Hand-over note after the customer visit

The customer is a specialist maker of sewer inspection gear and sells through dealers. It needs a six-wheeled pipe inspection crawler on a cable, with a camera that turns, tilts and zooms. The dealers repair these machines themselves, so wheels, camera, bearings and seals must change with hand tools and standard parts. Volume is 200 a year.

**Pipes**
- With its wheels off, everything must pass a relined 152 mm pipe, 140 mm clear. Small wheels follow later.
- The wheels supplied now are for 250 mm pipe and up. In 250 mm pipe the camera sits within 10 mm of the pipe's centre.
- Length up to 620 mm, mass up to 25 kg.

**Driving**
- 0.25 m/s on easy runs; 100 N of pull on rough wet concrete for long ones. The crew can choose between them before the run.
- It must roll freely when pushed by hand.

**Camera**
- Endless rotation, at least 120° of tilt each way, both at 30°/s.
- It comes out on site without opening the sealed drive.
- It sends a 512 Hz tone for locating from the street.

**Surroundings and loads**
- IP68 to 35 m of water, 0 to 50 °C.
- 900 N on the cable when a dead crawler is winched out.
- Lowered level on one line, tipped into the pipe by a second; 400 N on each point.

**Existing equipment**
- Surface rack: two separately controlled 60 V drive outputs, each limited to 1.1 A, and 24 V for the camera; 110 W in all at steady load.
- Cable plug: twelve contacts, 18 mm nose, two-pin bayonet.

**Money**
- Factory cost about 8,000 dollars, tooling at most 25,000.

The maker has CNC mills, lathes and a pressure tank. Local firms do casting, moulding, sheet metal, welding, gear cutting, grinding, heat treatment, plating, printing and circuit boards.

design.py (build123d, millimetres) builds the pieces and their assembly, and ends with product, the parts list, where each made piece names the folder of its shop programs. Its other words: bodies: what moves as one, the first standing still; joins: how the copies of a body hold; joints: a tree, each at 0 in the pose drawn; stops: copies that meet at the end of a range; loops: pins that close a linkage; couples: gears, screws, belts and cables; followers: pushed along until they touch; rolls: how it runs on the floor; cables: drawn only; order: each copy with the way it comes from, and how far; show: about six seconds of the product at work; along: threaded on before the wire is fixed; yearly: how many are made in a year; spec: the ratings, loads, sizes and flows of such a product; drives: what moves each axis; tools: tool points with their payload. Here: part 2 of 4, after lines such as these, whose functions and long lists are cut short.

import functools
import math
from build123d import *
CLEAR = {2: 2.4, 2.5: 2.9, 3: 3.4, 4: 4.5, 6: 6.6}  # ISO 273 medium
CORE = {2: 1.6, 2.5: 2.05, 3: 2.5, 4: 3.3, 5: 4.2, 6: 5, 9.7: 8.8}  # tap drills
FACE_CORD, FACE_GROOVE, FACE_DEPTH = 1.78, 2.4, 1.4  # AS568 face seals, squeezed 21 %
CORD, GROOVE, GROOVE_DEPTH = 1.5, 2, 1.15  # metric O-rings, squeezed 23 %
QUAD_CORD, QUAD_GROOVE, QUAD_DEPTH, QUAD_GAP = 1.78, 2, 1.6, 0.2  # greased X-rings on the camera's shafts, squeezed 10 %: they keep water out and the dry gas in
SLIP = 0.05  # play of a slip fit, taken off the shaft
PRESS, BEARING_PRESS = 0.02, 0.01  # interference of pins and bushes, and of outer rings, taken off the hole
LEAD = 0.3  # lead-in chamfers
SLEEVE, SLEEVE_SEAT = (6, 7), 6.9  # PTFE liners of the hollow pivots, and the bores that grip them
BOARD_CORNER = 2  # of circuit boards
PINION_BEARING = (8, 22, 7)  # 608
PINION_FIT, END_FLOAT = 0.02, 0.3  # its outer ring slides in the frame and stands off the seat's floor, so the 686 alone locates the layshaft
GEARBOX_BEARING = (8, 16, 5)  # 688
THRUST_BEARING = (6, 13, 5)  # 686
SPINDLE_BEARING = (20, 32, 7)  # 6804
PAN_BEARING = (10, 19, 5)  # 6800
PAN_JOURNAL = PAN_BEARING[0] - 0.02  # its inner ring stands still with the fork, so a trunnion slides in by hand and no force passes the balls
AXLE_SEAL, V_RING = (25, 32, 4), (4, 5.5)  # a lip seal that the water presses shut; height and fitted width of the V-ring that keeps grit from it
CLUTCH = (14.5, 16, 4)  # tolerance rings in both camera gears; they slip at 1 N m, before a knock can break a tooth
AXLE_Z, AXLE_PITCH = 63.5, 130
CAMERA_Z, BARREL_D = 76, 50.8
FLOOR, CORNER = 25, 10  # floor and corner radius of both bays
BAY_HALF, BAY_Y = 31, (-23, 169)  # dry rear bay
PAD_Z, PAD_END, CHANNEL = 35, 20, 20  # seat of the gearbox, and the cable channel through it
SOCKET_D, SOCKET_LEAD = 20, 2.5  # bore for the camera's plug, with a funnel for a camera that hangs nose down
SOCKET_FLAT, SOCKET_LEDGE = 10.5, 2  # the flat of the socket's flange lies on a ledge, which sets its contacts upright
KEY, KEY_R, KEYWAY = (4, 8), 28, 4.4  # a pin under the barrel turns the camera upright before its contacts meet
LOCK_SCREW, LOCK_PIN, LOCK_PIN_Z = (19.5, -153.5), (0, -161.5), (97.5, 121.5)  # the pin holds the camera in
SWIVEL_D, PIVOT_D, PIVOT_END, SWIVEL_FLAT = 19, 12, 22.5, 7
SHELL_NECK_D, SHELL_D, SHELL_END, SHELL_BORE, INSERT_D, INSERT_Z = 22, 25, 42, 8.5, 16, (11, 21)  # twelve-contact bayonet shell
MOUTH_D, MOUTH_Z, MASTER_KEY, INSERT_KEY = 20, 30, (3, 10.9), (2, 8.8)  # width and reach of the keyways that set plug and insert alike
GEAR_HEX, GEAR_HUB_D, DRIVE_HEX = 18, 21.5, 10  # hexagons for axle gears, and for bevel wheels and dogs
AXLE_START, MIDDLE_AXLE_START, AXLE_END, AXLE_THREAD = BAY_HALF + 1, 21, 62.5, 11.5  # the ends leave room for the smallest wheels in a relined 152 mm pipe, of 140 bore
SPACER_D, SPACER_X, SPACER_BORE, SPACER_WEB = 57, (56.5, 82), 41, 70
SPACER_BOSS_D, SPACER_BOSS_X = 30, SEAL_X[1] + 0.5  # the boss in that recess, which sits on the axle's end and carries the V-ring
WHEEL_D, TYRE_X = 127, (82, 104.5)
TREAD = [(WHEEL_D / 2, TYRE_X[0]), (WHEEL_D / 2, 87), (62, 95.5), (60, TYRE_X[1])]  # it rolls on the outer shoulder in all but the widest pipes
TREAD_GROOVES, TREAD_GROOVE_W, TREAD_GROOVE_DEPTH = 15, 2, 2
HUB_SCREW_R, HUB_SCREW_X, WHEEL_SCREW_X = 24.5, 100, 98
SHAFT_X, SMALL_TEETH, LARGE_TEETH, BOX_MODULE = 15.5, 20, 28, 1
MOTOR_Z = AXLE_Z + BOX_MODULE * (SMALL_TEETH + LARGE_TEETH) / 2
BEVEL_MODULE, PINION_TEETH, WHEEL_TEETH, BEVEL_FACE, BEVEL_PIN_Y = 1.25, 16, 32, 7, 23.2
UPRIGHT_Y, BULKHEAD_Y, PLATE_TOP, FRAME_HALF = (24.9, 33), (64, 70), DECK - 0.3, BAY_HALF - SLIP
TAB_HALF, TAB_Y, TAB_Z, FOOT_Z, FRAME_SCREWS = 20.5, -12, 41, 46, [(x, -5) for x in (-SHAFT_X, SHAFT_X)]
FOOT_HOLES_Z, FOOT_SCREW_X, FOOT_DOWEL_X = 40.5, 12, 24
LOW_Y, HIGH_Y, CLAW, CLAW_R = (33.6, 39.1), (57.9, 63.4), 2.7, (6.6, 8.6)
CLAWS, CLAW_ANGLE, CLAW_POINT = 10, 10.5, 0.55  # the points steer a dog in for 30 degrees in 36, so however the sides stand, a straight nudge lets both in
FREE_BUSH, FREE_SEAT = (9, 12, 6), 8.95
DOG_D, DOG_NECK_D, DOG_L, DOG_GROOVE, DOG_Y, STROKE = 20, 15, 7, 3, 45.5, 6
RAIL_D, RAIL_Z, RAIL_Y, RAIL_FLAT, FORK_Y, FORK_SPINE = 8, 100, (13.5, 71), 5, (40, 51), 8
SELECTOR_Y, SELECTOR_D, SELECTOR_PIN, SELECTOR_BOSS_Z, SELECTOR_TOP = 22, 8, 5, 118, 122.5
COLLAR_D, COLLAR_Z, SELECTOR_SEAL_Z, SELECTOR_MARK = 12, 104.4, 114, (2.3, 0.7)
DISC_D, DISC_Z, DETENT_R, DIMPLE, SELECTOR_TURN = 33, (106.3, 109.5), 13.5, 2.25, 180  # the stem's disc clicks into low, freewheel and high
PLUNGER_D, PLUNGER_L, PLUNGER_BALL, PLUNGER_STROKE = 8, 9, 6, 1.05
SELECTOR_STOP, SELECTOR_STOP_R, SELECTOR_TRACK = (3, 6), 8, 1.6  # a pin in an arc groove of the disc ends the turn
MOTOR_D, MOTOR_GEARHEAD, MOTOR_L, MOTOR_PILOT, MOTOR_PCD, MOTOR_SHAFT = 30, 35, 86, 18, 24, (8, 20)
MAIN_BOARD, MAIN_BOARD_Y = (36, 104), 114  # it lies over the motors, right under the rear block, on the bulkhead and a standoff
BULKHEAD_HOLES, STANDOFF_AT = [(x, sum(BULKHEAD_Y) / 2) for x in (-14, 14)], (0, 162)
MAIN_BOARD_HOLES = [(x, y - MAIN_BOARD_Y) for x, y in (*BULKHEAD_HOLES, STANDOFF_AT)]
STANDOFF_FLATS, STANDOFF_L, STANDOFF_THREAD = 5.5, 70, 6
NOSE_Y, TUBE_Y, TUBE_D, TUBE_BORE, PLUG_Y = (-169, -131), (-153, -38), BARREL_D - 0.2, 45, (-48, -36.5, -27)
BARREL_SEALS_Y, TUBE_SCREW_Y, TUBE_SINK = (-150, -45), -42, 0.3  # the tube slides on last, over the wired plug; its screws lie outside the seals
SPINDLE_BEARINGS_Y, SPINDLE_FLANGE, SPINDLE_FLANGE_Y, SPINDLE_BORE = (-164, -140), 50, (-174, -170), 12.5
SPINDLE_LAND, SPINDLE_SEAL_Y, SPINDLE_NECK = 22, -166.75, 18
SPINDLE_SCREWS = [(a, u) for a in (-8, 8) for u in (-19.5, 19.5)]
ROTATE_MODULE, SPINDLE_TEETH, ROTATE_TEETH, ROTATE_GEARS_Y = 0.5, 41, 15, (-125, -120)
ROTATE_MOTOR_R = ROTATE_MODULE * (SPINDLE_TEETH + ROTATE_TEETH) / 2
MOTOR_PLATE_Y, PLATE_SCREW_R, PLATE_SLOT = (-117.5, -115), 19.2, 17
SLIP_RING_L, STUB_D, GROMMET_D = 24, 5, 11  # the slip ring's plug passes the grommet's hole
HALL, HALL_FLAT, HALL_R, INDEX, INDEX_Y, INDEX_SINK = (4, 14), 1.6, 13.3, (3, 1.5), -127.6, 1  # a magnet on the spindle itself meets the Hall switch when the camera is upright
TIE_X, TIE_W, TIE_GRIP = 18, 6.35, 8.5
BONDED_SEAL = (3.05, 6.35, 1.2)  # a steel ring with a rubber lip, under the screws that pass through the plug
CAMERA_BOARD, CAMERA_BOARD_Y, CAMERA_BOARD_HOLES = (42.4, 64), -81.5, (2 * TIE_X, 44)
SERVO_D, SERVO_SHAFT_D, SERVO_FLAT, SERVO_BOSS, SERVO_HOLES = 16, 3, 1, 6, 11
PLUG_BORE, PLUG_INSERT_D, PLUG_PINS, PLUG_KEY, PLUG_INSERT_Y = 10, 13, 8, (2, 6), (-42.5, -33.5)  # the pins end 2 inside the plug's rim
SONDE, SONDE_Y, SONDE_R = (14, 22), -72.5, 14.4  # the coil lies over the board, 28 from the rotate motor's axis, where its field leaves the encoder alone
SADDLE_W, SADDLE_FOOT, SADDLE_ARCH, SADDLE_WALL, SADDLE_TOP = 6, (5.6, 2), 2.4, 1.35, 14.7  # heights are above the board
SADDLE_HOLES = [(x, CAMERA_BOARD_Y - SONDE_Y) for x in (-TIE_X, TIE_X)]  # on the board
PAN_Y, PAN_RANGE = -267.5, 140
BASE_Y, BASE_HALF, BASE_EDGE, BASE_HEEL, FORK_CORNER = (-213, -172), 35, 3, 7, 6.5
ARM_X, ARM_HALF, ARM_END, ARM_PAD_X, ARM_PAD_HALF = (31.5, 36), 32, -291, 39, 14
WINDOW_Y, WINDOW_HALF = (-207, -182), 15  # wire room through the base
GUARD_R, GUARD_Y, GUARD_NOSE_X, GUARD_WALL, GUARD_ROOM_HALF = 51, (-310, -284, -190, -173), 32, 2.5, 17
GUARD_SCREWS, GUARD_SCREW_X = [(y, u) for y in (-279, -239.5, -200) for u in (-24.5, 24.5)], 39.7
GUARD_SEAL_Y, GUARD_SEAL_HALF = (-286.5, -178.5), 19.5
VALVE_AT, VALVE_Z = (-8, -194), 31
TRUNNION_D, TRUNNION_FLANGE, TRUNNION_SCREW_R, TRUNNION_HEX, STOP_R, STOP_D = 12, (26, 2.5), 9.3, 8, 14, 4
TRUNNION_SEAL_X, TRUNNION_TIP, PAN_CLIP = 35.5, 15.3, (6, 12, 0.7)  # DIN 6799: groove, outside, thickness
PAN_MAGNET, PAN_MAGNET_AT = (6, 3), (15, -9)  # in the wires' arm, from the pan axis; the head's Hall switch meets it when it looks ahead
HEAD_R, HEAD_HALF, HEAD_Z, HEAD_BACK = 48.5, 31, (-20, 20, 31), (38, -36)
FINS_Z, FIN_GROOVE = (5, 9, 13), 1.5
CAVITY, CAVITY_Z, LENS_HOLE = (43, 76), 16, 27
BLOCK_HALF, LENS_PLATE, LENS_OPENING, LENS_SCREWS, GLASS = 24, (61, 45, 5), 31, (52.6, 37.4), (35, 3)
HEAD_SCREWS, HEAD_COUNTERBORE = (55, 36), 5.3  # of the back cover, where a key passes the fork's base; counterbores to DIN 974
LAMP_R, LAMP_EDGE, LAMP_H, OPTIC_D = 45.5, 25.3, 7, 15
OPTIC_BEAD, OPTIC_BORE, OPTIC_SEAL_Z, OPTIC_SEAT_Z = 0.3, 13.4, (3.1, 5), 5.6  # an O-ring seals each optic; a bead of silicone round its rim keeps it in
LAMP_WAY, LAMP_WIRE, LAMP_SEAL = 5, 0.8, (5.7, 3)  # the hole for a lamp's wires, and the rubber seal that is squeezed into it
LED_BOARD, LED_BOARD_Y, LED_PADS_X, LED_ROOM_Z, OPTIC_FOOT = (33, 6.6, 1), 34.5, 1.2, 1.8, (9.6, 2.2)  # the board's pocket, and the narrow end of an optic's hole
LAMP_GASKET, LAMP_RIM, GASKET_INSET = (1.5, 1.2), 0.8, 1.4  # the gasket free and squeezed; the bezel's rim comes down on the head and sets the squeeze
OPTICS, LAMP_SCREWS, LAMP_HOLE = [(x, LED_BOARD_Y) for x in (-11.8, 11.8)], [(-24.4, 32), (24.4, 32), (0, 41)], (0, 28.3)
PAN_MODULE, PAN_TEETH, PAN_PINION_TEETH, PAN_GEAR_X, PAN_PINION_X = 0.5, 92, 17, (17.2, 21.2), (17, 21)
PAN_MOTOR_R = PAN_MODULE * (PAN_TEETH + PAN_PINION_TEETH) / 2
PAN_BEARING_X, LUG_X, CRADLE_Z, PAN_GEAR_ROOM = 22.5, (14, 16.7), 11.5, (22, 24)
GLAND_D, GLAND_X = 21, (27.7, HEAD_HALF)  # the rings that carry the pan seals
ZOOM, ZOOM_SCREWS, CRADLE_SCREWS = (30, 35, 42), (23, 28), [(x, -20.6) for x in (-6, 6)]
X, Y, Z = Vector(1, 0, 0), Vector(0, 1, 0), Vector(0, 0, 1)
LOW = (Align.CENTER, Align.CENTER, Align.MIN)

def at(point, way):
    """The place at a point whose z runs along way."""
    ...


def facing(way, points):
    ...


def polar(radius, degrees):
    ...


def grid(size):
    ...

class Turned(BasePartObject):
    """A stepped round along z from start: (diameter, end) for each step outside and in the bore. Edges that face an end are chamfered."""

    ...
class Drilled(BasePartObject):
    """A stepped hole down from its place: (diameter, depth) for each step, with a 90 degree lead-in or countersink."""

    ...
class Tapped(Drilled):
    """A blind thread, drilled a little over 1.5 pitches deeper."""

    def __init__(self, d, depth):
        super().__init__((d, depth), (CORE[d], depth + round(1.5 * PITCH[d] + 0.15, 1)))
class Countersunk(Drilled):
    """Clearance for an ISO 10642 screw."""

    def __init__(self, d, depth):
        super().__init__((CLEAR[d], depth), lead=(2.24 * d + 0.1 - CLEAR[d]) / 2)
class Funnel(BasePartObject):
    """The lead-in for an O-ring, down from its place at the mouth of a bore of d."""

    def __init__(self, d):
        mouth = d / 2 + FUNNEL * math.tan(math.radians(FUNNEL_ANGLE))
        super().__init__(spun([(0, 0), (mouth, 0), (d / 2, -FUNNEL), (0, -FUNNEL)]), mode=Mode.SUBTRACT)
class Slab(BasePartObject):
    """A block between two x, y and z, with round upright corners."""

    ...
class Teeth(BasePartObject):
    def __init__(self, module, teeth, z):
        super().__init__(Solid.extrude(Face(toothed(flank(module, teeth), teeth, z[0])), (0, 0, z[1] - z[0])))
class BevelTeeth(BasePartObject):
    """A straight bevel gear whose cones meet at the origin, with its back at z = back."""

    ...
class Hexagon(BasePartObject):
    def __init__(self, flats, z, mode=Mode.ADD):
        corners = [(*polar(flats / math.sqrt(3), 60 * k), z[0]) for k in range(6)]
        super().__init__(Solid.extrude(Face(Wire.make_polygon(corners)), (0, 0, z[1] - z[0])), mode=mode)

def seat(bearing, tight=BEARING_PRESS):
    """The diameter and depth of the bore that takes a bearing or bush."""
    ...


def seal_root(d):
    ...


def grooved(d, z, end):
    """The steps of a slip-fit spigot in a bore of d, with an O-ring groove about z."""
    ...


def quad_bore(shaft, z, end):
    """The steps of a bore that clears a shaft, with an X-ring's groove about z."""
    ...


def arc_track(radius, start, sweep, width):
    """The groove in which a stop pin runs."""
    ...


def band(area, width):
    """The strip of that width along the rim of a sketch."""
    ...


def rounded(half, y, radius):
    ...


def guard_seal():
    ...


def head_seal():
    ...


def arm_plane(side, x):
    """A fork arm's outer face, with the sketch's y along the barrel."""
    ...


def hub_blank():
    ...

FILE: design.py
def make_wheel_hub():
    with BuildPart() as hub:
        add(hub_blank())
        Turned(TYRE_X[0] - 3, (SPACER_BORE - SLIP, TYRE_X[0] + 1))
        with facing(-Z, [(0, 0, TYRE_X[0] - 3)]):
            Drilled((36, 14), lead=LEAD)
        with facing(Z, [(0, 0, TYRE_X[1])]):
            Drilled((12, TYRE_X[1] - WHEEL_SCREW_X), (CLEAR[6], 20), lead=1)
        with facing(Z, [(*polar(HUB_SCREW_R, 120 * k), TYRE_X[1]) for k in range(3)]):
            Drilled((8, TYRE_X[1] - HUB_SCREW_X), (CLEAR[4], TYRE_X[1] - TYRE_X[0]))
    return hub.part


def tyre_outside():
    """The tyre and what it is moulded round, as one lump."""
    with BuildPart() as tyre:
        with BuildSketch(Plane.XZ):
            Polygon((0, TYRE_X[0]), *TREAD, (0, TYRE_X[1]), align=None)
        revolve(axis=Axis.Z)
        with BuildSketch(*[Plane.XZ.rotated((0, 0, 360 / TREAD_GROOVES * (k + 0.5))) for k in range(TREAD_GROOVES)]):
            Polygon((WHEEL_D, TYRE_X[0]), (WHEEL_D, TYRE_X[1]), *[(r - TREAD_GROOVE_DEPTH, z) for r, z in TREAD[::-1]], align=None)
        extrude(amount=TREAD_GROOVE_W / 2, both=True, mode=Mode.SUBTRACT)
    return tyre.part


def make_tyre():
    """Its flat inner side lies on z = 0."""
    with BuildPart() as tyre:
        with Locations((0, 0, -TYRE_X[0])):
            add(tyre_outside())
            add(hub_blank(), mode=Mode.SUBTRACT)
    return tyre.part


# ======== Two-speed gearbox


def make_gearbox_frame():
    with BuildPart() as frame:
        Slab(FRAME_HALF, (TAB_Y, UPRIGHT_Y[0]), (PAD_Z, TAB_Z))
        for side in (-1, 1):  # room for the bevel wheels
            Slab((side * TAB_HALF, side * 2 * FRAME_HALF), (2 * TAB_Y, UPRIGHT_Y[0]), (PAD_Z, TAB_Z), 5, Mode.SUBTRACT)
        Slab(FRAME_HALF, (UPRIGHT_Y[0], BULKHEAD_Y[0]), (PAD_Z, FOOT_Z))
        Slab(FRAME_HALF, UPRIGHT_Y, (PAD_Z, PLATE_TOP))
        Slab(18, (PAD_END, PAD_END + 10), (PAD_Z - 3, PAD_Z))  # stops against the housing's pads, which sets the bevel mesh
        with facing(Z, [(0, SELECTOR_Y, PLATE_TOP)]):  # room for the selector's collar and pin
            Drilled((COLLAR_D + 1.5, PLATE_TOP - RAIL_Z))
        with facing(Z, [(*p, TAB_Z) for p in FRAME_SCREWS]):
            Drilled((CLEAR[4], TAB_Z - PAD_Z))
        for z, bore, shoulder in ((AXLE_Z, (PINION_BEARING[1] + PINION_FIT, PINION_BEARING[2] + END_FLOAT), 18), (MOTOR_Z, seat(GEARBOX_BEARING), 13)):
            with facing(Y, [(side * SHAFT_X, UPRIGHT_Y[1], z) for side in (-1, 1)]):
                Drilled(bore, (shoulder, UPRIGHT_Y[1] - UPRIGHT_Y[0]), lead=LEAD)
        with facing(Y, [(0, UPRIGHT_Y[1], RAIL_Z)]):
            Drilled((RAIL_D, UPRIGHT_Y[1] - UPRIGHT_Y[0]), lead=LEAD)
        with facing(Y, [(side * FOOT_SCREW_X, BULKHEAD_Y[0], FOOT_HOLES_Z) for side in (-1, 1)]):
            Tapped(4, 7.5)
        with facing(Y, [(side * FOOT_DOWEL_X, BULKHEAD_Y[0], FOOT_HOLES_Z) for side in (-1, 1)]):
            Drilled((4 - PRESS, 7), lead=LEAD)
    return frame.part


def make_motor_bulkhead():
    thick = BULKHEAD_Y[1] - BULKHEAD_Y[0]
    with BuildPart() as plate:
        with BuildSketch(Plane.XZ.offset(-BULKHEAD_Y[1])):
            add(rounded(FRAME_HALF - 0.45, (PAD_Z, PLATE_TOP), 3.5))
        extrude(amount=thick)
        for side in (-1, 1):
            with facing(-Y, [(side * SHAFT_X, BULKHEAD_Y[0], MOTOR_Z)]):
                Drilled((12, thick))
                with PolarLocations(MOTOR_PCD / 2, 4, 45):
                    Countersunk(3, thick)
            with facing(Y, [(side * SHAFT_X, BULKHEAD_Y[1], MOTOR_Z)]):
                Drilled((MOTOR_PILOT, 2.2), lead=LEAD)
            with facing(-Y, [(side * SHAFT_X, BULKHEAD_Y[0], AXLE_Z)]):
                Drilled(seat(THRUST_BEARING), (10, thick), lead=LEAD)
            with facing(-Y, [(side * FOOT_SCREW_X, BULKHEAD_Y[0], FOOT_HOLES_Z)]):
                Drilled((CLEAR[4], thick))
            with facing(-Y, [(side * FOOT_DOWEL_X, BULKHEAD_Y[0], FOOT_HOLES_Z)]):
                Drilled((4.03, thick), lead=LEAD)
        with facing(-Y, [(0, BULKHEAD_Y[0], RAIL_Z)]):
            Drilled((RAIL_D, thick), lead=LEAD)
        with facing(Z, [(*p, PLATE_TOP) for p in BULKHEAD_HOLES]):
            Tapped(3, 5.5)
    return plate.part


def make_input_cluster():
    seat = BULKHEAD_Y[1] - MOTOR_SHAFT[1] - 0.2
    with BuildPart() as cluster:
        Turned(UPRIGHT_Y[1] - GEARBOX_BEARING[2], (GEARBOX_BEARING[0], UPRIGHT_Y[1]), (10.4, LOW_Y[0]), (14, HIGH_Y[1]))
        Teeth(BOX_MODULE, SMALL_TEETH, LOW_Y)
        Teeth(BOX_MODULE, LARGE_TEETH, HIGH_Y)
        with facing(Z, [(0, 0, HIGH_Y[1])]):
            Drilled((MOTOR_SHAFT[0], HIGH_Y[1] - seat + 1), lead=LEAD)
        Slab((0, MOTOR_SHAFT[0] / 2 + 1), 1, (seat + 1.5, HIGH_Y[1]), mode=Mode.SUBTRACT)  # DIN 6885 keyway 2 x 2
        with facing(X, [(7, 0, seat + 1.5)]):
            Drilled((3, 7))  # chip room at the keyway's end
    return cluster.part


def make_layshaft():
    with BuildPart() as shaft:
        Turned(14, (PINION_BEARING[0], UPRIGHT_Y[1]), (FREE_SEAT, BULKHEAD_Y[0]), (THRUST_BEARING[0], BULKHEAD_Y[0] + THRUST_BEARING[2]))
        Hexagon(DRIVE_HEX - 2 * SLIP, (LOW_Y[1] + 0.1, HIGH_Y[0] - 0.1))
        with facing(Y, [(0, PINION_BEARING[0], BEVEL_PIN_Y)]):
            Drilled((3, 2 * PINION_BEARING[0]))
    return shaft.part


def claws(z, way, turn):
    """A ring of claws that stands on the level z; their points turn a claw aside that meets them."""
    with BuildPart() as ring:
        with BuildSketch(Plane.XY.offset(z)):
            for k in range(CLAWS):
                a = turn + 360 / CLAWS * k
                Polygon((0, 0), polar(2 * CLAW_R[1], a - CLAW_ANGLE / 2), polar(2 * CLAW_R[1], a + CLAW_ANGLE / 2), align=None)
            Circle(CLAW_R[1], mode=Mode.INTERSECT)
            Circle(CLAW_R[0], mode=Mode.SUBTRACT)
        extrude(amount=way * CLAW)
        chamfer(ring.edges().group_by(Axis.Z)[-(way > 0)], CLAW_POINT)
    return ring.part


def free_gear(teeth, y, way):
    with BuildPart() as gear:
        Teeth(BOX_MODULE, teeth, y)
        add(claws(y[way > 0], way, 0))
        with facing(-way * Z, [(0, 0, y[way < 0])]):
            Drilled(seat(FREE_BUSH, PRESS), lead=LEAD)
    return gear.part


def make_low_gear():
    return free_gear(LARGE_TEETH, LOW_Y, 1)


def make_high_gear():
    return free_gear(SMALL_TEETH, HIGH_Y, -1)


def make_shift_dog():
    with BuildPart() as dog:
        Turned(-DOG_L / 2, (DOG_D, -DOG_GROOVE / 2), (DOG_NECK_D, DOG_GROOVE / 2), (DOG_D, DOG_L / 2))
        for way in (-1, 1):
            add(claws(way * DOG_L / 2, way, 180 / CLAWS))
        Hexagon(DRIVE_HEX, (-DOG_L, DOG_L), Mode.SUBTRACT)
    return dog.part


def make_shift_fork():
    """A thin blade on each side of a deep spine, which bears a screwdriver's force against a dog that is blocked."""
    blade, hub_r, spine = DOG_GROOVE - 0.15, 6.5, FORK_SPINE / 2
    with BuildPart() as fork:
        with BuildSketch(Plane.XZ.offset(-FORK_Y[0])) as outline:
            foot = [(SHAFT_X - 0.5, AXLE_Z - 11), (SHAFT_X - 0.5, AXLE_Z + 11), (spine, AXLE_Z + 15), (spine, RAIL_Z - 6), (hub_r, RAIL_Z - 3), (hub_r, RAIL_Z + 9)]
            Polygon(*foot, *[(-x, z) for x, z in foot[::-1]], align=None)
            fillet([v for v in outline.vertices() if abs(v.X) < spine + 1], 3.3)
            with Locations((-SHAFT_X, AXLE_Z), (SHAFT_X, AXLE_Z)):
                Circle(DOG_NECK_D / 2 + 0.15, mode=Mode.SUBTRACT)
        extrude(amount=FORK_Y[0] - FORK_Y[1])
        for side in (-1, 1):
            for y in ((FORK_Y[0], DOG_Y - blade / 2), (DOG_Y + blade / 2, FORK_Y[1])):
                Slab((side * spine, side * SHAFT_X), y, (FLOOR, MOTOR_Z), mode=Mode.SUBTRACT)
        with facing(Y, [(0, FORK_Y[1], RAIL_Z)]):
            Drilled((RAIL_D, FORK_Y[1] - FORK_Y[0]), lead=LEAD)
        with facing(Z, [(0, DOG_Y, RAIL_Z + 9)]):
            Drilled((4, 9))
    return fork.part


def make_shift_rail():
    """Along z, with its slot toward -y."""
    pin = SELECTOR_Y - STROKE / 2
    with BuildPart() as rail:
        Turned(RAIL_Y[0], (RAIL_D - SLIP, RAIL_Y[1]))
        Slab(RAIL_D, (0, -RAIL_D), (pin - SELECTOR_PIN / 2 - SLIP, pin + SELECTOR_PIN / 2 + SLIP), mode=Mode.SUBTRACT)
        Slab(RAIL_D, (-RAIL_D / 2 + 0.5, -RAIL_D), (DOG_Y - RAIL_FLAT / 2, DOG_Y + RAIL_FLAT / 2), mode=Mode.SUBTRACT)  # flat for the fork's screw
    return rail.part


def dimple_places():
    """On the selector's disc: low, freewheel, high."""
    return [(*polar(DETENT_R, 90 - k * SELECTOR_TURN / 2), DISC_Z[1] - SLIP) for k in range(3)]


def make_gear_selector():
    with BuildPart() as stem:
        Turned(COLLAR_Z, (COLLAR_D, DISC_Z[0]), (DISC_D, DISC_Z[1] - SLIP), *grooved(SELECTOR_D, SELECTOR_SEAL_Z, SELECTOR_BOSS_Z + SLIP),
               (7.6, SELECTOR_BOSS_Z + SLIP + 0.9), (SELECTOR_D - SLIP, SELECTOR_TOP))
        with Locations((0, -STROKE / 2, RAIL_Z + 0.5)):
            Cylinder(SELECTOR_PIN / 2, COLLAR_Z - RAIL_Z, align=LOW)
        with Locations(*dimple_places()):
            Cone(DIMPLE, 0, DIMPLE, rotation=(180, 0, 0), align=LOW, mode=Mode.SUBTRACT)
        extrude(Plane.XY.offset(DISC_Z[1]) * arc_track(SELECTOR_STOP_R, 91.3, SELECTOR_TURN - 2.6, SELECTOR_STOP[0] + 0.4), SELECTOR_TRACK, -Z, mode=Mode.SUBTRACT)
        Slab(0.8, SELECTOR_D, (SELECTOR_TOP - 2, SELECTOR_TOP), mode=Mode.SUBTRACT)  # for a screwdriver
        with Locations((SELECTOR_MARK[0], 0, SELECTOR_TOP)):  # it lies to the left in low gear, and to the right in high
            Cone(SELECTOR_MARK[1], 0, SELECTOR_MARK[1], rotation=(180, 0, 0), align=LOW, mode=Mode.SUBTRACT)
    return stem.part


def circuit_board(size, holes, hole_d, thickness=1.6):
    with BuildPart() as board:
        with BuildSketch():
            RectangleRounded(*size[:2], BOARD_CORNER)
            if holes:
                with Locations(*holes):
                    Circle(hole_d / 2, mode=Mode.SUBTRACT)
        extrude(amount=thickness)
    return board.part


def make_distribution_board():
    return circuit_board(MAIN_BOARD, MAIN_BOARD_HOLES, 3.2)


# ======== Camera barrel, along z, with y downward


def make_barrel_nose():
    with BuildPart() as nose:
        Turned(NOSE_Y[0], (BARREL_D - SLIP, TUBE_Y[0]), *grooved(TUBE_BORE, BARREL_SEALS_Y[0], NOSE_Y[1]), edge=0.5,
               bore=[*quad_bore(SPINDLE_LAND, SPINDLE_SEAL_Y, SPINDLE_BEARINGS_Y[0] - 0.5), (28, SPINDLE_BEARINGS_Y[0]), (SPINDLE_BEARING[1] - BEARING_PRESS, NOSE_Y[1])])
        with facing(Z, [(*polar(PLATE_SCREW_R, 45 + 90 * k), NOSE_Y[1]) for k in range(4)]):
            Tapped(3, 10)
        with facing(-Y, [(0, -BARREL_D / 2, LOCK_PIN[1])]):
            Drilled((5.1, CAMERA_Z + BARREL_D / 2 - LOCK_PIN_Z[0] + 0.5))
        with facing(Y, [(0, BARREL_D / 2, LOCK_PIN[1])]):
            Drilled((KEY[0] - PRESS, BARREL_D / 2 - KEY_R + KEY[1] + 0.6))
    return nose.part


def make_bearing_spacer():
    with BuildPart() as ring:
        Turned(SPINDLE_BEARINGS_Y[0] + SPINDLE_BEARING[2], (SPINDLE_BEARING[1] - 0.2, SPINDLE_BEARINGS_Y[1]), bore=[(28, SPINDLE_BEARINGS_Y[1])])
    return ring.part


def tube_screws(radius):
    return [at((0, way * radius, TUBE_SCREW_Y), way * Y) for way in (-1, 1)]


def make_barrel_tube():
    with BuildPart() as tube:
        Turned(TUBE_Y[0] + SLIP, (TUBE_D, TUBE_Y[1]), bore=[(TUBE_BORE, TUBE_Y[1])], edge=0.5)
        with Locations(*tube_screws(TUBE_D / 2)):
            Drilled((CLEAR[2.5], 4), lead=(2.24 * 2.5 - CLEAR[2.5]) / 2 + TUBE_SINK)
    return tube.part


def make_barrel_plug():
    with BuildPart() as plug:
        Turned(PLUG_Y[0], *grooved(TUBE_BORE, BARREL_SEALS_Y[1], PLUG_Y[1]), *grooved(SOCKET_D, PLUG_Y[2] - 5, PLUG_Y[2]),
               bore=[(PLUG_BORE, PLUG_INSERT_Y[0]), (PLUG_INSERT_D, PLUG_Y[2])], edge=1)
        Slab((0, PLUG_KEY[1]), PLUG_KEY[0] / 2, (PLUG_Y[0], PLUG_INSERT_Y[0]), mode=Mode.SUBTRACT)  # sets the insert's contacts upright
        with facing(Z, [(side * TIE_X, 0, PLUG_Y[1]) for side in (-1, 1)]):
            Drilled((6.6, PLUG_Y[1] - PLUG_Y[0] - TIE_GRIP + BONDED_SEAL[2]), (3.2, PLUG_Y[1] - PLUG_Y[0]))
        with Locations(*tube_screws(TUBE_BORE / 2)):
            Tapped(2.5, 6.5)
    return plug.part


def make_motor_plate():
    start = SPINDLE_BEARINGS_Y[1] + SPINDLE_BEARING[2] + 0.1
    with BuildPart() as plate:
        Turned(start, (SPINDLE_BEARING[1] - SLIP, NOSE_Y[1]), (TUBE_BORE - 0.4, MOTOR_PLATE_Y[1]), bore=[(28, MOTOR_PLATE_Y[0]), (GROMMET_D, MOTOR_PLATE_Y[1])])
        Slab(PLATE_SLOT / 2, BARREL_D, (start, MOTOR_PLATE_Y[0]), mode=Mode.SUBTRACT)  # room for the pinion and the Hall switch
        with facing(-Z, [(0, -HALL_R, MOTOR_PLATE_Y[0])]):
            Drilled((HALL[0] + 0.1, 5))
        with facing(-Z, [(0, ROTATE_MOTOR_R, MOTOR_PLATE_Y[0])]):
            Drilled((SERVO_BOSS, 5))
        with facing(-Z, [(side * SERVO_HOLES / 2, ROTATE_MOTOR_R, MOTOR_PLATE_Y[0]) for side in (-1, 1)]):
            Drilled((CLEAR[2], 5))
        with facing(Z, [(*polar(PLATE_SCREW_R, 45 + 90 * k), MOTOR_PLATE_Y[1]) for k in range(4)]):
            Drilled((CLEAR[3], MOTOR_PLATE_Y[1] - NOSE_Y[1]))
        with facing(-Z, [(side * TIE_X, 0, start) for side in (-1, 1)]):
            Drilled((6, MOTOR_PLATE_Y[1] - TIE_GRIP - start), (CLEAR[3], MOTOR_PLATE_Y[1] - start))
    return plate.part


def make_tie_rail():
    with BuildPart() as rail:
        Slab(TIE_W / 2, TIE_W / 2, (MOTOR_PLATE_Y[1], PLUG_Y[0]))
        with Locations(at((0, 0, MOTOR_PLATE_Y[1]), -Z), at((0, 0, PLUG_Y[0]), Z)):
            Tapped(3, 8.5)
        with facing(-Y, [(0, -TIE_W / 2, y) for y in (CAMERA_BOARD_Y - CAMERA_BOARD_HOLES[1] / 2, SONDE_Y, CAMERA_BOARD_Y + CAMERA_BOARD_HOLES[1] / 2)]):
            Drilled((2.5, TIE_W))
    return rail.part


def make_camera_board():
    return circuit_board(CAMERA_BOARD, grid(CAMERA_BOARD_HOLES) + SADDLE_HOLES, 2.7)

def make_sonde_saddle():
    """It stands on z = 0, arches over the board's parts, and holds the coil clear of all metal."""
    centre, seat_r = SONDE_R - TIE_W / 2 - 1.6, SONDE[0] / 2 + 0.15
    inner, outer = (TIE_X + way * SADDLE_FOOT[0] / 2 for way in (-1, 1))
    with BuildPart() as saddle:
        with BuildSketch(Plane.XZ):
            half = [(inner - 1.5, SADDLE_ARCH), (inner - 0.5, 0), (outer, 0), (outer, SADDLE_FOOT[1]), (inner, SADDLE_FOOT[1]), (inner, 2 * SADDLE_ARCH), (seat_r, SADDLE_TOP)]
            Polygon(*half, *[(-x, z) for x, z in half[::-1]], align=None)
            with Locations((0, centre)):
                Circle(seat_r + SADDLE_WALL)
                Circle(seat_r, mode=Mode.SUBTRACT)
            Rectangle(2 * outer, 2 * SADDLE_TOP, mode=Mode.INTERSECT)
        extrude(amount=SADDLE_W / 2, both=True)
        with facing(Z, [(side * TIE_X, 0, SADDLE_FOOT[1]) for side in (-1, 1)]):
            Drilled((CLEAR[2.5], SADDLE_FOOT[1]))
    return saddle.part


def make_spindle():
    clip = SPINDLE_BEARINGS_Y[1] + SPINDLE_BEARING[2]
    with BuildPart() as spindle:
        Turned(SPINDLE_FLANGE_Y[0], (SPINDLE_FLANGE - SLIP, SPINDLE_FLANGE_Y[1]), (SPINDLE_LAND, SPINDLE_BEARINGS_Y[0]), (SPINDLE_BEARING[0], clip),
               (19, clip + 1.3), (SPINDLE_BEARING[0], clip + 2.8), (SPINDLE_NECK, ROTATE_GEARS_Y[0]), (CLUTCH[0], ROTATE_GEARS_Y[1]))
        with facing(-Y, [(0, -SPINDLE_NECK / 2, INDEX_Y)]):
            Drilled((INDEX[0] + 0.1, INDEX_SINK))
        with facing(Z, [(0, 0, ROTATE_GEARS_Y[1])]):
            Drilled((SPINDLE_BORE, ROTATE_GEARS_Y[1] - SPINDLE_FLANGE_Y[0]), lead=LEAD)
        with facing(Z, [(*p, SPINDLE_FLANGE_Y[1]) for p in SPINDLE_SCREWS]):
            Countersunk(3, SPINDLE_FLANGE_Y[1] - SPINDLE_FLANGE_Y[0])
    return spindle.part


def make_rotate_gear():
    """Its land centres it on the spindle, and keeps the tolerance ring in."""
    with BuildPart() as gear:
        Teeth(ROTATE_MODULE, SPINDLE_TEETH, ROTATE_GEARS_Y)
        with facing(-Z, [(0, 0, ROTATE_GEARS_Y[0])]):
            Drilled((CLUTCH[1], CLUTCH[2] + 0.1), (CLUTCH[0] + 0.1, ROTATE_GEARS_Y[1] - ROTATE_GEARS_Y[0]), lead=LEAD)
    return gear.part


def pinion(module, teeth, z):
    with BuildPart() as gear:
        Teeth(module, teeth, z)
        with BuildSketch(Plane.XY.offset(z[0])):  # for the flatted motor shaft
            Circle((SERVO_SHAFT_D + SLIP) / 2)
            with Locations((SERVO_FLAT + SLIP / 2, 0)):
                Rectangle(SERVO_SHAFT_D, SERVO_SHAFT_D, align=(Align.MIN, Align.CENTER), mode=Mode.SUBTRACT)
        extrude(amount=z[1] - z[0], mode=Mode.SUBTRACT)
    return gear.part


def make_rotate_pinion():
    return pinion(ROTATE_MODULE, ROTATE_TEETH, ROTATE_GEARS_Y)


# ======== Camera fork


def make_camera_fork():
    with BuildPart() as fork:
        Slab(ARM_X[1], (BASE_Y[0] - FORK_CORNER, BASE_Y[1]), (-BASE_HALF, BASE_HALF))
        chamfer(fork.edges().filter_by(Axis.X).group_by(Axis.Y)[-1], BASE_HEEL)
        with BuildSketch(Plane.YZ) as arms:
            with Locations(((ARM_END + BASE_Y[0]) / 2, 0)):
                Rectangle(BASE_Y[0] - ARM_END, 2 * ARM_HALF)
            fillet(arms.vertices().group_by(Axis.X)[0], 4)
        extrude(amount=ARM_X[1], both=True)
        Slab(ARM_X[0], (2 * ARM_END, BASE_Y[0]), (-BASE_HALF, BASE_HALF), FORK_CORNER, Mode.SUBTRACT)
        for side in (-1, 1):
            mouth = rounded(ARM_X[0] + BASE_EDGE, (2 * ARM_END, BASE_Y[0] + BASE_EDGE), FORK_CORNER + BASE_EDGE)
            extrude(Plane(origin=(0, 0, side * BASE_HALF), x_dir=(-side, 0, 0), z_dir=(0, 0, -side)) * mouth, BASE_EDGE, taper=45, mode=Mode.SUBTRACT)
            face = arm_plane(side, ARM_X[1])
            extrude(face * rounded(ARM_PAD_HALF, (PAN_Y - ARM_PAD_HALF, BASE_Y[0]), ARM_PAD_HALF - 1), ARM_PAD_X - ARM_X[1], side * X)
            extrude(face * rounded(WINDOW_HALF, WINDOW_Y, 6.5), ARM_X[1], -side * X, mode=Mode.SUBTRACT)
            extrude(face * band(guard_seal(), FACE_GROOVE), FACE_DEPTH, -side * X, mode=Mode.SUBTRACT)
            with facing(side * X, [(side * ARM_PAD_X, PAN_Y, 0)]):
                Drilled((TRUNNION_D, ARM_PAD_X - ARM_X[0]), lead=0.5)
            with facing(side * X, [(side * ARM_PAD_X, PAN_Y, way * TRUNNION_SCREW_R) for way in (-1, 1)]):
                Tapped(2.5, 4.4)
            with facing(side * X, [(side * ARM_X[1], y, u) for y, u in GUARD_SCREWS if y < BASE_Y[0]]):
                Drilled((3, ARM_X[1] - ARM_X[0]))
            with facing(side * X, [(side * ARM_X[1], y, u) for y, u in GUARD_SCREWS if y > BASE_Y[0]]):
                Tapped(3, 6)
        with facing(X, [(ARM_PAD_X, PAN_Y + STOP_R, 0)]):  # the stop pin goes in with retaining compound, which seals its hole
            Drilled((STOP_D - PRESS, ARM_PAD_X - ARM_X[0]))
        with facing(-X, [(-ARM_PAD_X, PAN_Y + PAN_MAGNET_AT[0], PAN_MAGNET_AT[1])]):
            Drilled((PAN_MAGNET[0] + 0.1, ARM_PAD_X - ARM_X[0] - 1))
        with facing(Y, [(0, BASE_Y[1], 0)]):
            Drilled((SPINDLE_FLANGE, BASE_Y[1] - SPINDLE_FLANGE_Y[0]), (SPINDLE_BORE, BASE_Y[1] - WINDOW_Y[1]), lead=LEAD)
        with facing(Y, [(0, SPINDLE_FLANGE_Y[0], 0)]):
            Turned(-GROOVE_DEPTH, (24 + 2 * GROOVE, 0), bore=[(24, 0)], edge=0, mode=Mode.SUBTRACT)
        with facing(Y, [(a, SPINDLE_FLANGE_Y[0], u) for a, u in SPINDLE_SCREWS]):
            Tapped(3, 7)
        with facing(Z, [(*VALVE_AT, BASE_HALF)]):
            Drilled((17, BASE_HALF - VALVE_Z), (9.7, BASE_HALF - VALVE_Z + 9), (CORE[9.7], BASE_HALF - WINDOW_HALF))
    return fork.part


def guard_barrel(wall):
    """The barrel that both guards lie on, or the room that far inside it."""
    r, (tip, front, back, tail) = GUARD_R - wall, GUARD_Y
    with BuildPart() as barrel:
        with BuildSketch():
            with BuildLine():
                Polyline((GUARD_NOSE_X + 2 - wall, tip + wall), (0, tip + wall), (0, tail - wall), (ARM_X[1] + 3 - wall, tail - wall))
                TangentArc((r, back), (ARM_X[1] + 3 - wall, tail - wall), tangent=Y)
                Line((r, back), (r, front))
                TangentArc((r, front), (GUARD_NOSE_X + 2 - wall, tip + wall), tangent=-Y)
            make_face()
        revolve(axis=Axis.Y, revolution_arc=180)
    return barrel.part.rotate(Axis.Y, -90)


def guard_casting(stock=0.0):
    """A guard as it is cast, with that much stock on its seat."""
    seat = ARM_X[1] - stock
    with BuildPart() as guard:
        add(guard_barrel(0))
        with BuildSketch() as plan:
            Polygon((GUARD_NOSE_X, 2 * ARM_END), (2 * GUARD_R, 2 * ARM_END), (2 * GUARD_R, 0), (seat, 0), (seat, ARM_END - 1), (GUARD_NOSE_X, ARM_END - 1), align=None)
            if stock:
                fillet(plan.vertices().sort_by_distance((seat, ARM_END - 1))[0], 1)
        extrude(amount=ARM_HALF, both=True, mode=Mode.INTERSECT)
        with BuildPart(mode=Mode.SUBTRACT) as room:  # the wires' room
            add(guard_barrel(GUARD_WALL))
            extrude(arm_plane(1, GUARD_NOSE_X) * rounded(GUARD_ROOM_HALF, (GUARD_SEAL_Y[0] + 2.5, GUARD_SEAL_Y[1] - 2.5), 5.5), GUARD_R, X, mode=Mode.INTERSECT)
            fillet([e for e in room.edges() if e.bounding_box().min.X > GUARD_NOSE_X + 1 and abs(e.center().Y - GUARD_Y[2]) > 0.1], 1)
    return guard.part


def make_guard():
    with BuildPart() as guard:
        add(guard_casting())
        with facing(X, [(GUARD_R, y, u) for y, u in GUARD_SCREWS]):
            Drilled((6.2, GUARD_R - GUARD_SCREW_X), (CLEAR[3], GUARD_R - ARM_X[1]))
    return guard.part


def trunnion(geared):
    """Along z. One picks up the pan gear's hub with a round tip, and holds it on a hexagon behind a clip; the other is hollow for the wires."""
    top, shoulder = ARM_PAD_X + TRUNNION_FLANGE[1], PAN_BEARING_X + PAN_BEARING[2] + SLIP
    with BuildPart() as pin:
        Turned(PAN_GEAR_X[1] + 0.1 if geared else PAN_BEARING_X, (PAN_JOURNAL, shoulder), *grooved(TRUNNION_D, TRUNNION_SEAL_X, ARM_PAD_X), (TRUNNION_FLANGE[0], top),
               bore=[] if geared else [(SLEEVE_SEAT, top)])
        if geared:
            Turned(TRUNNION_TIP, (TRUNNION_HEX - 0.3, PAN_GEAR_X[1]))
            Turned(PAN_GEAR_X[0] - PAN_CLIP[2] - 0.1, (TRUNNION_HEX, PAN_GEAR_X[0]), bore=[(PAN_CLIP[0], PAN_GEAR_X[0])], edge=0, mode=Mode.SUBTRACT)
            Hexagon(TRUNNION_HEX - SLIP, (PAN_GEAR_X[0], PAN_GEAR_X[1] + 0.1))
        with facing(Z, [(0, way * TRUNNION_SCREW_R, top) for way in (-1, 1)]):
            Drilled((CLEAR[2.5], TRUNNION_FLANGE[1]))
    return pin.part


def make_gear_trunnion():
    return trunnion(True)


def make_wire_trunnion():
    return trunnion(False)


def make_pan_gear():
    with BuildPart() as gear:
        Teeth(PAN_MODULE, PAN_TEETH, PAN_GEAR_X)
        with facing(Z, [(0, 0, PAN_GEAR_X[1])]):
            Drilled(CLUTCH[1:], lead=LEAD)
    return gear.part


def make_pan_gear_hub():
    with BuildPart() as hub:
        Turned(PAN_GEAR_X[0], (CLUTCH[0], PAN_GEAR_X[1]))
        with facing(Z, [(0, 0, PAN_GEAR_X[1])]):
            Drilled((TRUNNION_HEX - 0.2, CLUTCH[2]), lead=0.8)
        Hexagon(TRUNNION_HEX, PAN_GEAR_X, Mode.SUBTRACT)
    return hub.part


def make_pan_pinion():
    return pinion(PAN_MODULE, PAN_PINION_TEETH, PAN_PINION_X)


def make_pan_gland():
    """An O-ring seals it in the head, and low-strength thread lock holds it, so a puller draws it out with the bearing."""
    with BuildPart() as gland:
        Turned(GLAND_X[0], *grooved(GLAND_D, sum(GLAND_X) / 2, GLAND_X[1]), bore=quad_bore(TRUNNION_D - SLIP, sum(GLAND_X) / 2, GLAND_X[1]), edge=0.2)
    return gland.part


# ======== Camera head


def make_head_shell():
    back, front, top = HEAD_Z
    with BuildPart() as shell:
        with BuildSketch(Plane.XZ):
            Polygon((0, back), (HEAD_R, back), (HEAD_R, front - 2.5), (HEAD_R - 2.5, front), (0, front), align=None)
            with Locations(*[(HEAD_R, z) for z in FINS_Z]):
                Rectangle(2 * FIN_GROOVE, FIN_GROOVE, mode=Mode.SUBTRACT)
        revolve(axis=Axis.Z)
        Slab(HEAD_HALF, HEAD_R + 1, (back, front), mode=Mode.INTERSECT)
        Slab(HEAD_HALF, BLOCK_HALF, (front, top))
        Slab(CAVITY[0] / 2, CAVITY[1] / 2, (back, CAVITY_Z), 5, Mode.SUBTRACT)
        Slab((CAVITY[0] / 2 - 10.5, CAVITY[0] / 2), PAN_GEAR_ROOM[0], (back, PAN_GEAR_ROOM[1]), 5, Mode.SUBTRACT)  # room for the pan gear
        extrude(Plane.XY.offset(back) * band(head_seal(), FACE_GROOVE), FACE_DEPTH, Z, mode=Mode.SUBTRACT)
        with facing(Z, [(0, 0, top)]):
            Drilled((GLASS[0] + 0.2, GLASS[1] + 0.15), (LENS_HOLE, top - CAVITY_Z))
        with facing(Z, [(0, 0, top - GLASS[1])]):
            Turned(-GROOVE_DEPTH, (30 + 2 * GROOVE, 0), bore=[(30, 0)], edge=0, mode=Mode.SUBTRACT)
        with facing(Z, [(*p, top) for p in grid(LENS_SCREWS)]):
            Tapped(3, 7)
        with facing(Z, [(a, way * v, front) for way in (-1, 1) for a, v in LAMP_SCREWS]):
            Tapped(2.5, 5)
        with facing(Z, [(0, way * LED_BOARD_Y, front) for way in (-1, 1)]):
            Drilled((LAMP_WAY, front - CAVITY_Z))
        with facing(-Z, [(*p, back) for p in grid(HEAD_SCREWS)]):
            Tapped(2.5, 6.5)
        with facing(-Z, [(*p, CAVITY_Z) for p in CRADLE_SCREWS]):
            Tapped(2.5, 4.5)
        for side in (-1, 1):
            with facing(side * X, [(side * HEAD_HALF, 0, 0)]):
                Drilled((GLAND_D, HEAD_HALF - GLAND_X[0]), lead=0.5)
            with facing(side * X, [(side * GLAND_X[0], 0, 0)]):
                Drilled((PAN_BEARING[1] - BEARING_PRESS, GLAND_X[0] - PAN_BEARING_X), (15, GLAND_X[0] - CAVITY[0] / 2), lead=LEAD)
        track = arc_track(STOP_R, -90 - PAN_RANGE + 0.8, 2 * PAN_RANGE - 1.6, STOP_D + 0.4)  # for the stop pin
        extrude(Plane.YZ.offset(HEAD_HALF) * track, 2.5, -X, mode=Mode.SUBTRACT)
    return shell.part


def make_head_cover():
    with BuildPart() as cover:
        with BuildSketch(Plane.XZ):
            Polygon((0, HEAD_Z[0]), (0, HEAD_BACK[1]), HEAD_BACK, (HEAD_R, HEAD_Z[0] - 3), (HEAD_R, HEAD_Z[0]), align=None)
        revolve(axis=Axis.Z)
        Slab(HEAD_HALF, HEAD_R + 1, (HEAD_BACK[1], HEAD_Z[0]), mode=Mode.INTERSECT)
        Slab(CAVITY[0] / 2, 28, (HEAD_BACK[1] + 3, HEAD_Z[0]), 5, Mode.SUBTRACT)
        with facing(-Z, [(*p, HEAD_BACK[1]) for p in grid(HEAD_SCREWS)]):
            Drilled((HEAD_COUNTERBORE, HEAD_Z[0] - 4.5 - HEAD_BACK[1]), (CLEAR[2.5], HEAD_Z[0] - HEAD_BACK[1]))
    return cover.part


def make_lens_plate():
    top = HEAD_Z[2] + LENS_PLATE[2]
    with BuildPart() as plate:
        Slab(LENS_PLATE[0] / 2, LENS_PLATE[1] / 2, (HEAD_Z[2], top), 1.5)
        with facing(Z, [(0, 0, top)]):
            Drilled((LENS_OPENING - 2, LENS_PLATE[2]), lead=1)
        with facing(Z, [(*p, top) for p in grid(LENS_SCREWS)]):
            Drilled((6, 3), (CLEAR[3], LENS_PLATE[2]))
    return plate.part


def lamp_outline(inset=0, corner=1.5):
    with BuildSketch() as outline:
        Circle(LAMP_R - inset)
        with Locations((0, LAMP_EDGE + inset)):
            Rectangle(LENS_PLATE[0] - 2 * inset, LAMP_R, align=(Align.CENTER, Align.MIN), mode=Mode.INTERSECT)
        fillet(outline.vertices(), corner)
    return outline.sketch


def make_lamp_gasket():
    with BuildPart() as gasket:
        with BuildSketch():
            add(lamp_outline(GASKET_INSET))
            with Locations((0, LED_BOARD_Y)):
                RectangleRounded(LED_BOARD[0] + 0.8, LED_BOARD[1] + 0.8, BOARD_CORNER + 0.4, mode=Mode.SUBTRACT)
            with Locations(*LAMP_SCREWS):
                Circle(2.6 / 2, mode=Mode.SUBTRACT)
        extrude(amount=LAMP_GASKET[0])
    return gasket.part


def make_lamp_bezel():
    with BuildPart() as bezel:
        extrude(lamp_outline(), LAMP_H, Z)
        chamfer(bezel.edges().group_by(Axis.Z)[-1], 0.5)
        extrude(lamp_outline(LAMP_RIM, 1.7), LAMP_GASKET[1], Z, mode=Mode.SUBTRACT)
        with facing(Z, [(*p, LAMP_H) for p in OPTICS]):
            Drilled((OPTIC_D + 2 * OPTIC_BEAD, LAMP_H - OPTIC_SEAT_Z), (OPTIC_BORE, LAMP_H - OPTIC_SEAL_Z[0]), (seal_root(OPTIC_BORE), LAMP_H - OPTIC_FOOT[1]), (OPTIC_FOOT[0], LAMP_H))
        with facing(Z, [(*p, OPTIC_SEAT_Z) for p in OPTICS]):
            Funnel(OPTIC_BORE)
        with facing(Z, [(*p, LAMP_H) for p in LAMP_SCREWS]):
            Drilled((5, 3), (CLEAR[2.5], LAMP_H))
        with facing(Z, [(*LAMP_HOLE, LAMP_H)]):
            Drilled((2.5, 3))
        with Locations((0, LED_BOARD_Y)):
            Slab(LED_BOARD[0] / 2 + 0.2, LED_BOARD[1] / 2 + 0.2, (0, LED_ROOM_Z), 2.1, Mode.SUBTRACT)
            Slab(OPTICS[1][0], 2.2, (0, OPTIC_SEAL_Z[0] - 0.7), 2.1, Mode.SUBTRACT)  # room for the wires' solder
    return bezel.part


def make_lamp_board():
    return circuit_board(LED_BOARD, [], 0, LED_BOARD[2])


def make_module_cradle():
    with BuildPart() as cradle:
        with BuildSketch(Plane.XY.offset(CRADLE_Z)) as outline:
            Polygon((-17, -25), (ZOOM[0] / 2, -25), (ZOOM[0] / 2, 15), (LUG_X[1], 18.5), (LUG_X[1], 36), (6, 36), (6, 19), (-17, 19), align=None)
            fillet([v for v in outline.vertices() if (round(v.X), round(v.Y)) in ((6, 19), (ZOOM[0] / 2, 15))], 3.5)
        extrude(amount=CAVITY_Z - CRADLE_Z)
        Slab(LUG_X, (18.5, 36), (-SERVO_D / 2 - 0.5, CRADLE_Z))
        Turned(CRADLE_Z, (LENS_HOLE - SLIP, CAVITY_Z + 2))
        with facing(Z, [(0, 0, CAVITY_Z + 2)]):
            Drilled((23, 10))
        with facing(Z, [(*p, CAVITY_Z) for p in grid(ZOOM_SCREWS)]):
            Drilled((4.2, 2.3), (CLEAR[2], CAVITY_Z - CRADLE_Z))
        with facing(Z, [(*p, CAVITY_Z) for p in CRADLE_SCREWS]):
            Drilled((CLEAR[2.5], CAVITY_Z - CRADLE_Z))
        with facing(X, [(LUG_X[1], PAN_MOTOR_R, 0)]):
            Drilled((SERVO_BOSS, LUG_X[1] - LUG_X[0]))
        with facing(X, [(LUG_X[1], PAN_MOTOR_R, way * SERVO_HOLES / 2) for way in (-1, 1)]):
            Countersunk(2, LUG_X[1] - LUG_X[0])
    return cradle.part


# ======== Bought parts

SCREW_HEAD = {2: (3.8, 1.5), 2.5: (4.5, 2), 3: (5.5, 2.5), 4: (7, 3), 6: (10, 5)}  # ISO 4762: head and key


@functools.cache
def make_cap_screw(d, length):
    with BuildPart() as screw:
        Turned(-length, (d, 0), edge=0.1 * d)
        Cylinder(SCREW_HEAD[d][0] / 2, d, align=LOW)
        chamfer(screw.edges().group_by(Axis.Z)[-1], 0.08 * d)
        Cylinder(d / 2, d)
        Hexagon(SCREW_HEAD[d][1], (0.45 * d, d), Mode.SUBTRACT)
    return screw.part


@functools.cache
def make_countersunk_screw(d, length):
    with BuildPart() as screw:
        with BuildSketch(Plane.XZ):
            Polygon((0, -length), (0.4 * d, -length), (d / 2, 0.1 * d - length), (d / 2, -0.62 * d), (1.12 * d, 0), (0, 0), align=None)
        revolve(axis=Axis.Z)
        Hexagon(max(d - 1, 1.3), (-0.44 * d, 0), Mode.SUBTRACT)
    return screw.part


def make_button_screw():
    with BuildPart() as screw:
        with BuildSketch(Plane.XZ):
            with BuildLine():
                Polyline((1.9, 2.75), (0, 2.75), (0, -8), (1.9, -8), (2.5, -7.4), (2.5, 0), (4.75, 0), (4.75, 0.4))
                RadiusArc((4.75, 0.4), (1.9, 2.75), -5)
            make_face()
        revolve(axis=Axis.Z)
        Hexagon(3, (0.7, 2.75), Mode.SUBTRACT)
    return screw.part


def make_set_screw(d, length, key):
    with BuildPart() as screw:
        Turned(-length, (d, 0), edge=0.1 * d)
        Hexagon(key, (-2, 0), Mode.SUBTRACT)
    return screw.part


@functools.cache
def make_ring(bore, outside, width, edge=0):
    with BuildPart() as ring:
        Turned(0, (outside, width), bore=[(bore, width)] if bore else [], edge=edge)
    return ring.part


def make_pin(d, length):
    return make_ring(0, d, length, LEAD)


def make_inner_ring(bore, outside, width):
    return make_ring(bore, bore + 0.32 * (outside - bore), width, 0.2)


def make_outer_ring(bore, outside, width):
    return make_ring(bore + 0.32 * (outside - bore) + 0.5, outside, width, LEAD)


def make_clutch_ring():
    return make_ring(CLUTCH[0] - PRESS, CLUTCH[1] + PRESS, CLUTCH[2])


def make_lip_seal(bore, outside, width):
    """Its closed side lies on z = 0."""
    r, h = bore / 2, (outside - bore) / 2
    section = [(0.93, 0), (1, 0.1), (1, 0.9), (0.93, 1), (0.72, 1), (0.72, 0.3), (0.45, 0.3), (0.45, 0.95), (0.25, 0.95), (0, 0.72), (0.22, 0.28), (0.22, 0)]
    with BuildPart() as seal:
        with BuildSketch(Plane.XZ):
            Polygon(*[(r + a * h, b * width) for a, b in section], align=None)
        revolve(axis=Axis.Z)
    return seal.part


def make_v_ring():
    """It turns with the wheel's spacer; its lip is bent against a face on z = 0."""
    section = [(0, 1), (0, 0.22), (0.88, -0.03), (1, 0.07), (0.35, 0.28), (1, 0.38), (1, 0.67), (0.6, 1)]
    with BuildPart() as seal:
        with BuildSketch(Plane.XZ):
            Polygon(*[(SPACER_BOSS_D / 2 - 0.2 + a * V_RING[0], b * V_RING[1]) for a, b in section], align=None)
        revolve(axis=Axis.Z)
    return seal.part


def make_x_ring(shaft):
    with BuildPart() as ring:
        with BuildSketch(Plane.XZ):
            with Locations(((shaft + QUAD_DEPTH) / 2, 0)):
                Rectangle(0.75 * QUAD_CORD, 0.75 * QUAD_CORD)
                with GridLocations(0.56 * QUAD_CORD, 0.56 * QUAD_CORD, 2, 2):
                    Circle(0.22 * QUAD_CORD)
        revolve(axis=Axis.Z)
    return ring.part


def make_grommet():
    """Slit, so that it goes on over the lead. It keeps the slip ring's stub from turning, and lets it find its own centre."""
    with BuildPart() as grommet:
        Turned(MOTOR_PLATE_Y[0], (GROMMET_D + 0.3, MOTOR_PLATE_Y[1]), bore=[(STUB_D - 0.3, MOTOR_PLATE_Y[1])])
        Slab((0, GROMMET_D), 0.1, MOTOR_PLATE_Y, mode=Mode.SUBTRACT)
    return grommet.part


def make_wire_seal():
    with BuildPart() as seal:
        Turned(CAVITY_Z, (LAMP_SEAL[0], CAVITY_Z + LAMP_SEAL[1]), edge=0)
        with facing(-Z, [(way * LED_PADS_X, 0, CAVITY_Z) for way in (-1, 1)]):
            Drilled((LAMP_WIRE, LAMP_SEAL[1]))
    return seal.part


@functools.cache
def make_o_ring(bore):
    with BuildPart() as ring:
        Torus((bore + CORD) / 2, CORD / 2)
    return ring.part


def make_face_seal(area):
    """An O-ring as it lies along the rim of a sketch."""
    path = area.face().outer_wire()
    with BuildPart() as ring:
        with BuildSketch(Plane(origin=path @ 0, x_dir=Z, z_dir=path % 0)):
            Circle(FACE_CORD / 2)
        sweep(path=path)
    return ring.part


def make_circlip(groove, thick, lug, back, gap):
    """DIN 471, sprung into its groove."""
    r = groove / 2
    with BuildPart() as clip:
        with BuildSketch():
            with Locations((0, 0.2 * back)):
                Circle(r + 0.8 * back)
            with Locations((0, -0.6 * r)):
                Rectangle(gap + 1.7 * lug, r + lug, align=(Align.CENTER, Align.MAX))
            Circle(r + lug, mode=Mode.INTERSECT)
            Circle(r, mode=Mode.SUBTRACT)
            Rectangle(gap, 2 * (r + lug), align=(Align.CENTER, Align.MAX), mode=Mode.SUBTRACT)
            with Locations(*[(way * (gap / 2 + 0.42 * lug), -r - 0.4 * lug) for way in (-1, 1)]):
                Circle(0.2 * lug, mode=Mode.SUBTRACT)
        extrude(amount=thick)
    return clip.part


def make_e_clip():
    """DIN 6799, open toward -y."""
    groove, outside, thick = PAN_CLIP
    with BuildPart() as clip:
        with BuildSketch():
            Circle(outside / 2)
            Circle(groove / 2, mode=Mode.SUBTRACT)
            Rectangle(0.88 * groove, outside, align=(Align.CENTER, Align.MAX), mode=Mode.SUBTRACT)
        extrude(amount=thick)
    return clip.part


def make_bevel_wheel():
    with BuildPart() as wheel:
        BevelTeeth(WHEEL_TEETH, PINION_TEETH, 12.8)
        Turned(12, (15.6, AXLE_START - SLIP - SHAFT_X))
        Hexagon(DRIVE_HEX, (0, AXLE_START), Mode.SUBTRACT)
    return wheel.part


def make_bevel_pinion():
    with BuildPart() as gear:
        BevelTeeth(PINION_TEETH, WHEEL_TEETH, 21, 0.5)
        Turned(20, (15, UPRIGHT_Y[1] - PINION_BEARING[2] - 0.2))
        Cylinder(PINION_BEARING[0] / 2, UPRIGHT_Y[1], align=LOW, mode=Mode.SUBTRACT)
        with facing(Y, [(0, 8, BEVEL_PIN_Y)]):
            Drilled((3, 16))
    return gear.part


def make_drive_motor():
    with BuildPart() as motor:
        Turned(-MOTOR_L - 1.5, (10, -MOTOR_L), (MOTOR_D, -MOTOR_GEARHEAD - 0.6), (MOTOR_D - 0.8, -MOTOR_GEARHEAD), (MOTOR_D, 0), (MOTOR_PILOT - 0.03, 2), edge=0.4)
        with Locations((0, 0, 2)):
            Drilled((MOTOR_SHAFT[0] + 0.2, 9))
        with PolarLocations(MOTOR_PCD / 2, 4, 45):
            Drilled((3, 6))
        with Locations((-8, 0), (8, 0)):
            Slab(0.25, 1.4, (-MOTOR_L - 4, -MOTOR_L))  # terminals
    return motor.part


def make_drive_motor_shaft():
    with BuildPart() as shaft:
        Turned(-7, (MOTOR_SHAFT[0] - 0.02, MOTOR_SHAFT[1]))
        Slab((0, MOTOR_SHAFT[0] / 2 + 0.8), 0.99, (7.5, 17.5))  # DIN 6885 key 2 x 2
    return shaft.part


def make_gap_filler():
    """It is dispensed between a motor and the bay's wall, where it cures and leads the motor's heat into the hull"""
    with BuildPart() as filler:
        Slab((MOTOR_D / 2 - 6, BAY_HALF - SHAFT_X), MOTOR_L / 2 - 2, (-4, 11))
        Cylinder(MOTOR_D / 2, MOTOR_L, rotation=(90, 0, 0), mode=Mode.SUBTRACT)
    return filler.part


def make_flatted(size, flat):
    """A round case with a flat toward x."""
    with BuildPart() as case:
        Turned(0, size)
        Slab((flat, size[0]), size[0], (0, size[1]), mode=Mode.SUBTRACT)
    return case.part


def make_servo(gearhead, case, encoder):
    with BuildPart() as motor:
        Turned(-gearhead - case - encoder, (SERVO_D - 1, -gearhead - case), (SERVO_D, -gearhead - 0.5), (SERVO_D - 0.6, -gearhead), (SERVO_D, 0), (SERVO_BOSS - 0.03, 1.5), edge=0.2)
        with Locations((0, 0, 1.5)):
            Drilled((SERVO_SHAFT_D + 0.2, 5.5))
        with Locations((-SERVO_HOLES / 2, 0), (SERVO_HOLES / 2, 0)):
            Drilled((2, 3.5))
    return motor.part


def make_servo_shaft(length):
    with BuildPart() as shaft:
        Turned(-4, (SERVO_SHAFT_D, length), edge=0.2)
        Slab((SERVO_FLAT, SERVO_SHAFT_D), SERVO_SHAFT_D, (length - 5.2, length), mode=Mode.SUBTRACT)
    return shaft.part


def make_standoff():
    """Its shoulder lies on z = 0."""
    with BuildPart() as standoff:
        Hexagon(STANDOFF_FLATS, (0, STANDOFF_L))
        Turned(-STANDOFF_THREAD, (3, 0))
        with Locations((0, 0, STANDOFF_L)):
            Drilled((3, STANDOFF_THREAD))
    return standoff.part


def make_plunger_body():
    with BuildPart() as body:
        Turned(-PLUNGER_L, (PLUNGER_D, 0))
        Drilled((PLUNGER_BALL - 1, 0.15), (PLUNGER_BALL + 0.1, PLUNGER_L - 1))
    return body.part


def make_plunger_ball():
    with BuildPart() as ball:
        with Locations((0, 0, PLUNGER_STROKE - PLUNGER_BALL / 2)):
            Sphere(PLUNGER_BALL / 2)
    return ball.part


def contacts(d, pins):
    """A ring with one place left blank, so that it mates only one way round."""
    return [polar(0.28 * d, 360 / (pins + 1) * k) for k in range(pins)]


def contact_insert(d, length, pins, tail, key, key_z):
    """A rib lies in the keyway of its seat."""
    with BuildPart() as insert:
        Turned(-tail[1], (tail[0] - 0.1, 0), (d - 0.04, length))
        Slab((0, key[1] - 0.05), key[0] / 2 - 0.02, key_z)
        with Locations(*[(*p, length) for p in contacts(d, pins)]):
            Cylinder(0.5, 4.5, align=LOW)
    return insert.part


def make_tether_insert():
    length = INSERT_Z[1] - INSERT_Z[0]
    return contact_insert(INSERT_D, length, 12, (SHELL_BORE, INSERT_Z[0] - SWIVEL_FLAT), INSERT_KEY, (length - 3.5, length))


def make_plug_insert():
    return contact_insert(PLUG_INSERT_D, PLUG_INSERT_Y[1] - PLUG_INSERT_Y[0], PLUG_PINS, (PLUG_BORE, PLUG_INSERT_Y[0] - PLUG_Y[0]), PLUG_KEY, (-4, 0))


def make_camera_socket():
    """Its nose reaches into the camera's plug. Its contacts float behind funnels, so they take up the play of the camera's key and screws."""
    tip = PLUG_INSERT_Y[1] + 0.5
    with BuildPart() as socket:
        Turned(tip, (PLUG_INSERT_D - 0.3, PLUG_Y[2] + 0.5), (SOCKET_D - 0.04, BAY_Y[0]), (SOCKET_D + 6, BAY_Y[0] + 4))
        Slab(SOCKET_D, (SOCKET_FLAT - 0.02, SOCKET_D), (BAY_Y[0], BAY_Y[0] + 4), mode=Mode.SUBTRACT)
        with facing(-Z, [(*p, tip) for p in contacts(PLUG_INSERT_D, PLUG_PINS)]):
            Drilled((1.6, 5), lead=0.35)
    return socket.part


def make_slip_ring_body():
    with BuildPart() as body:
        Turned(-SLIP_RING_L, (SPINDLE_BORE - 0.04, 0))
        Drilled((STUB_D + 0.2, 8))
    return body.part
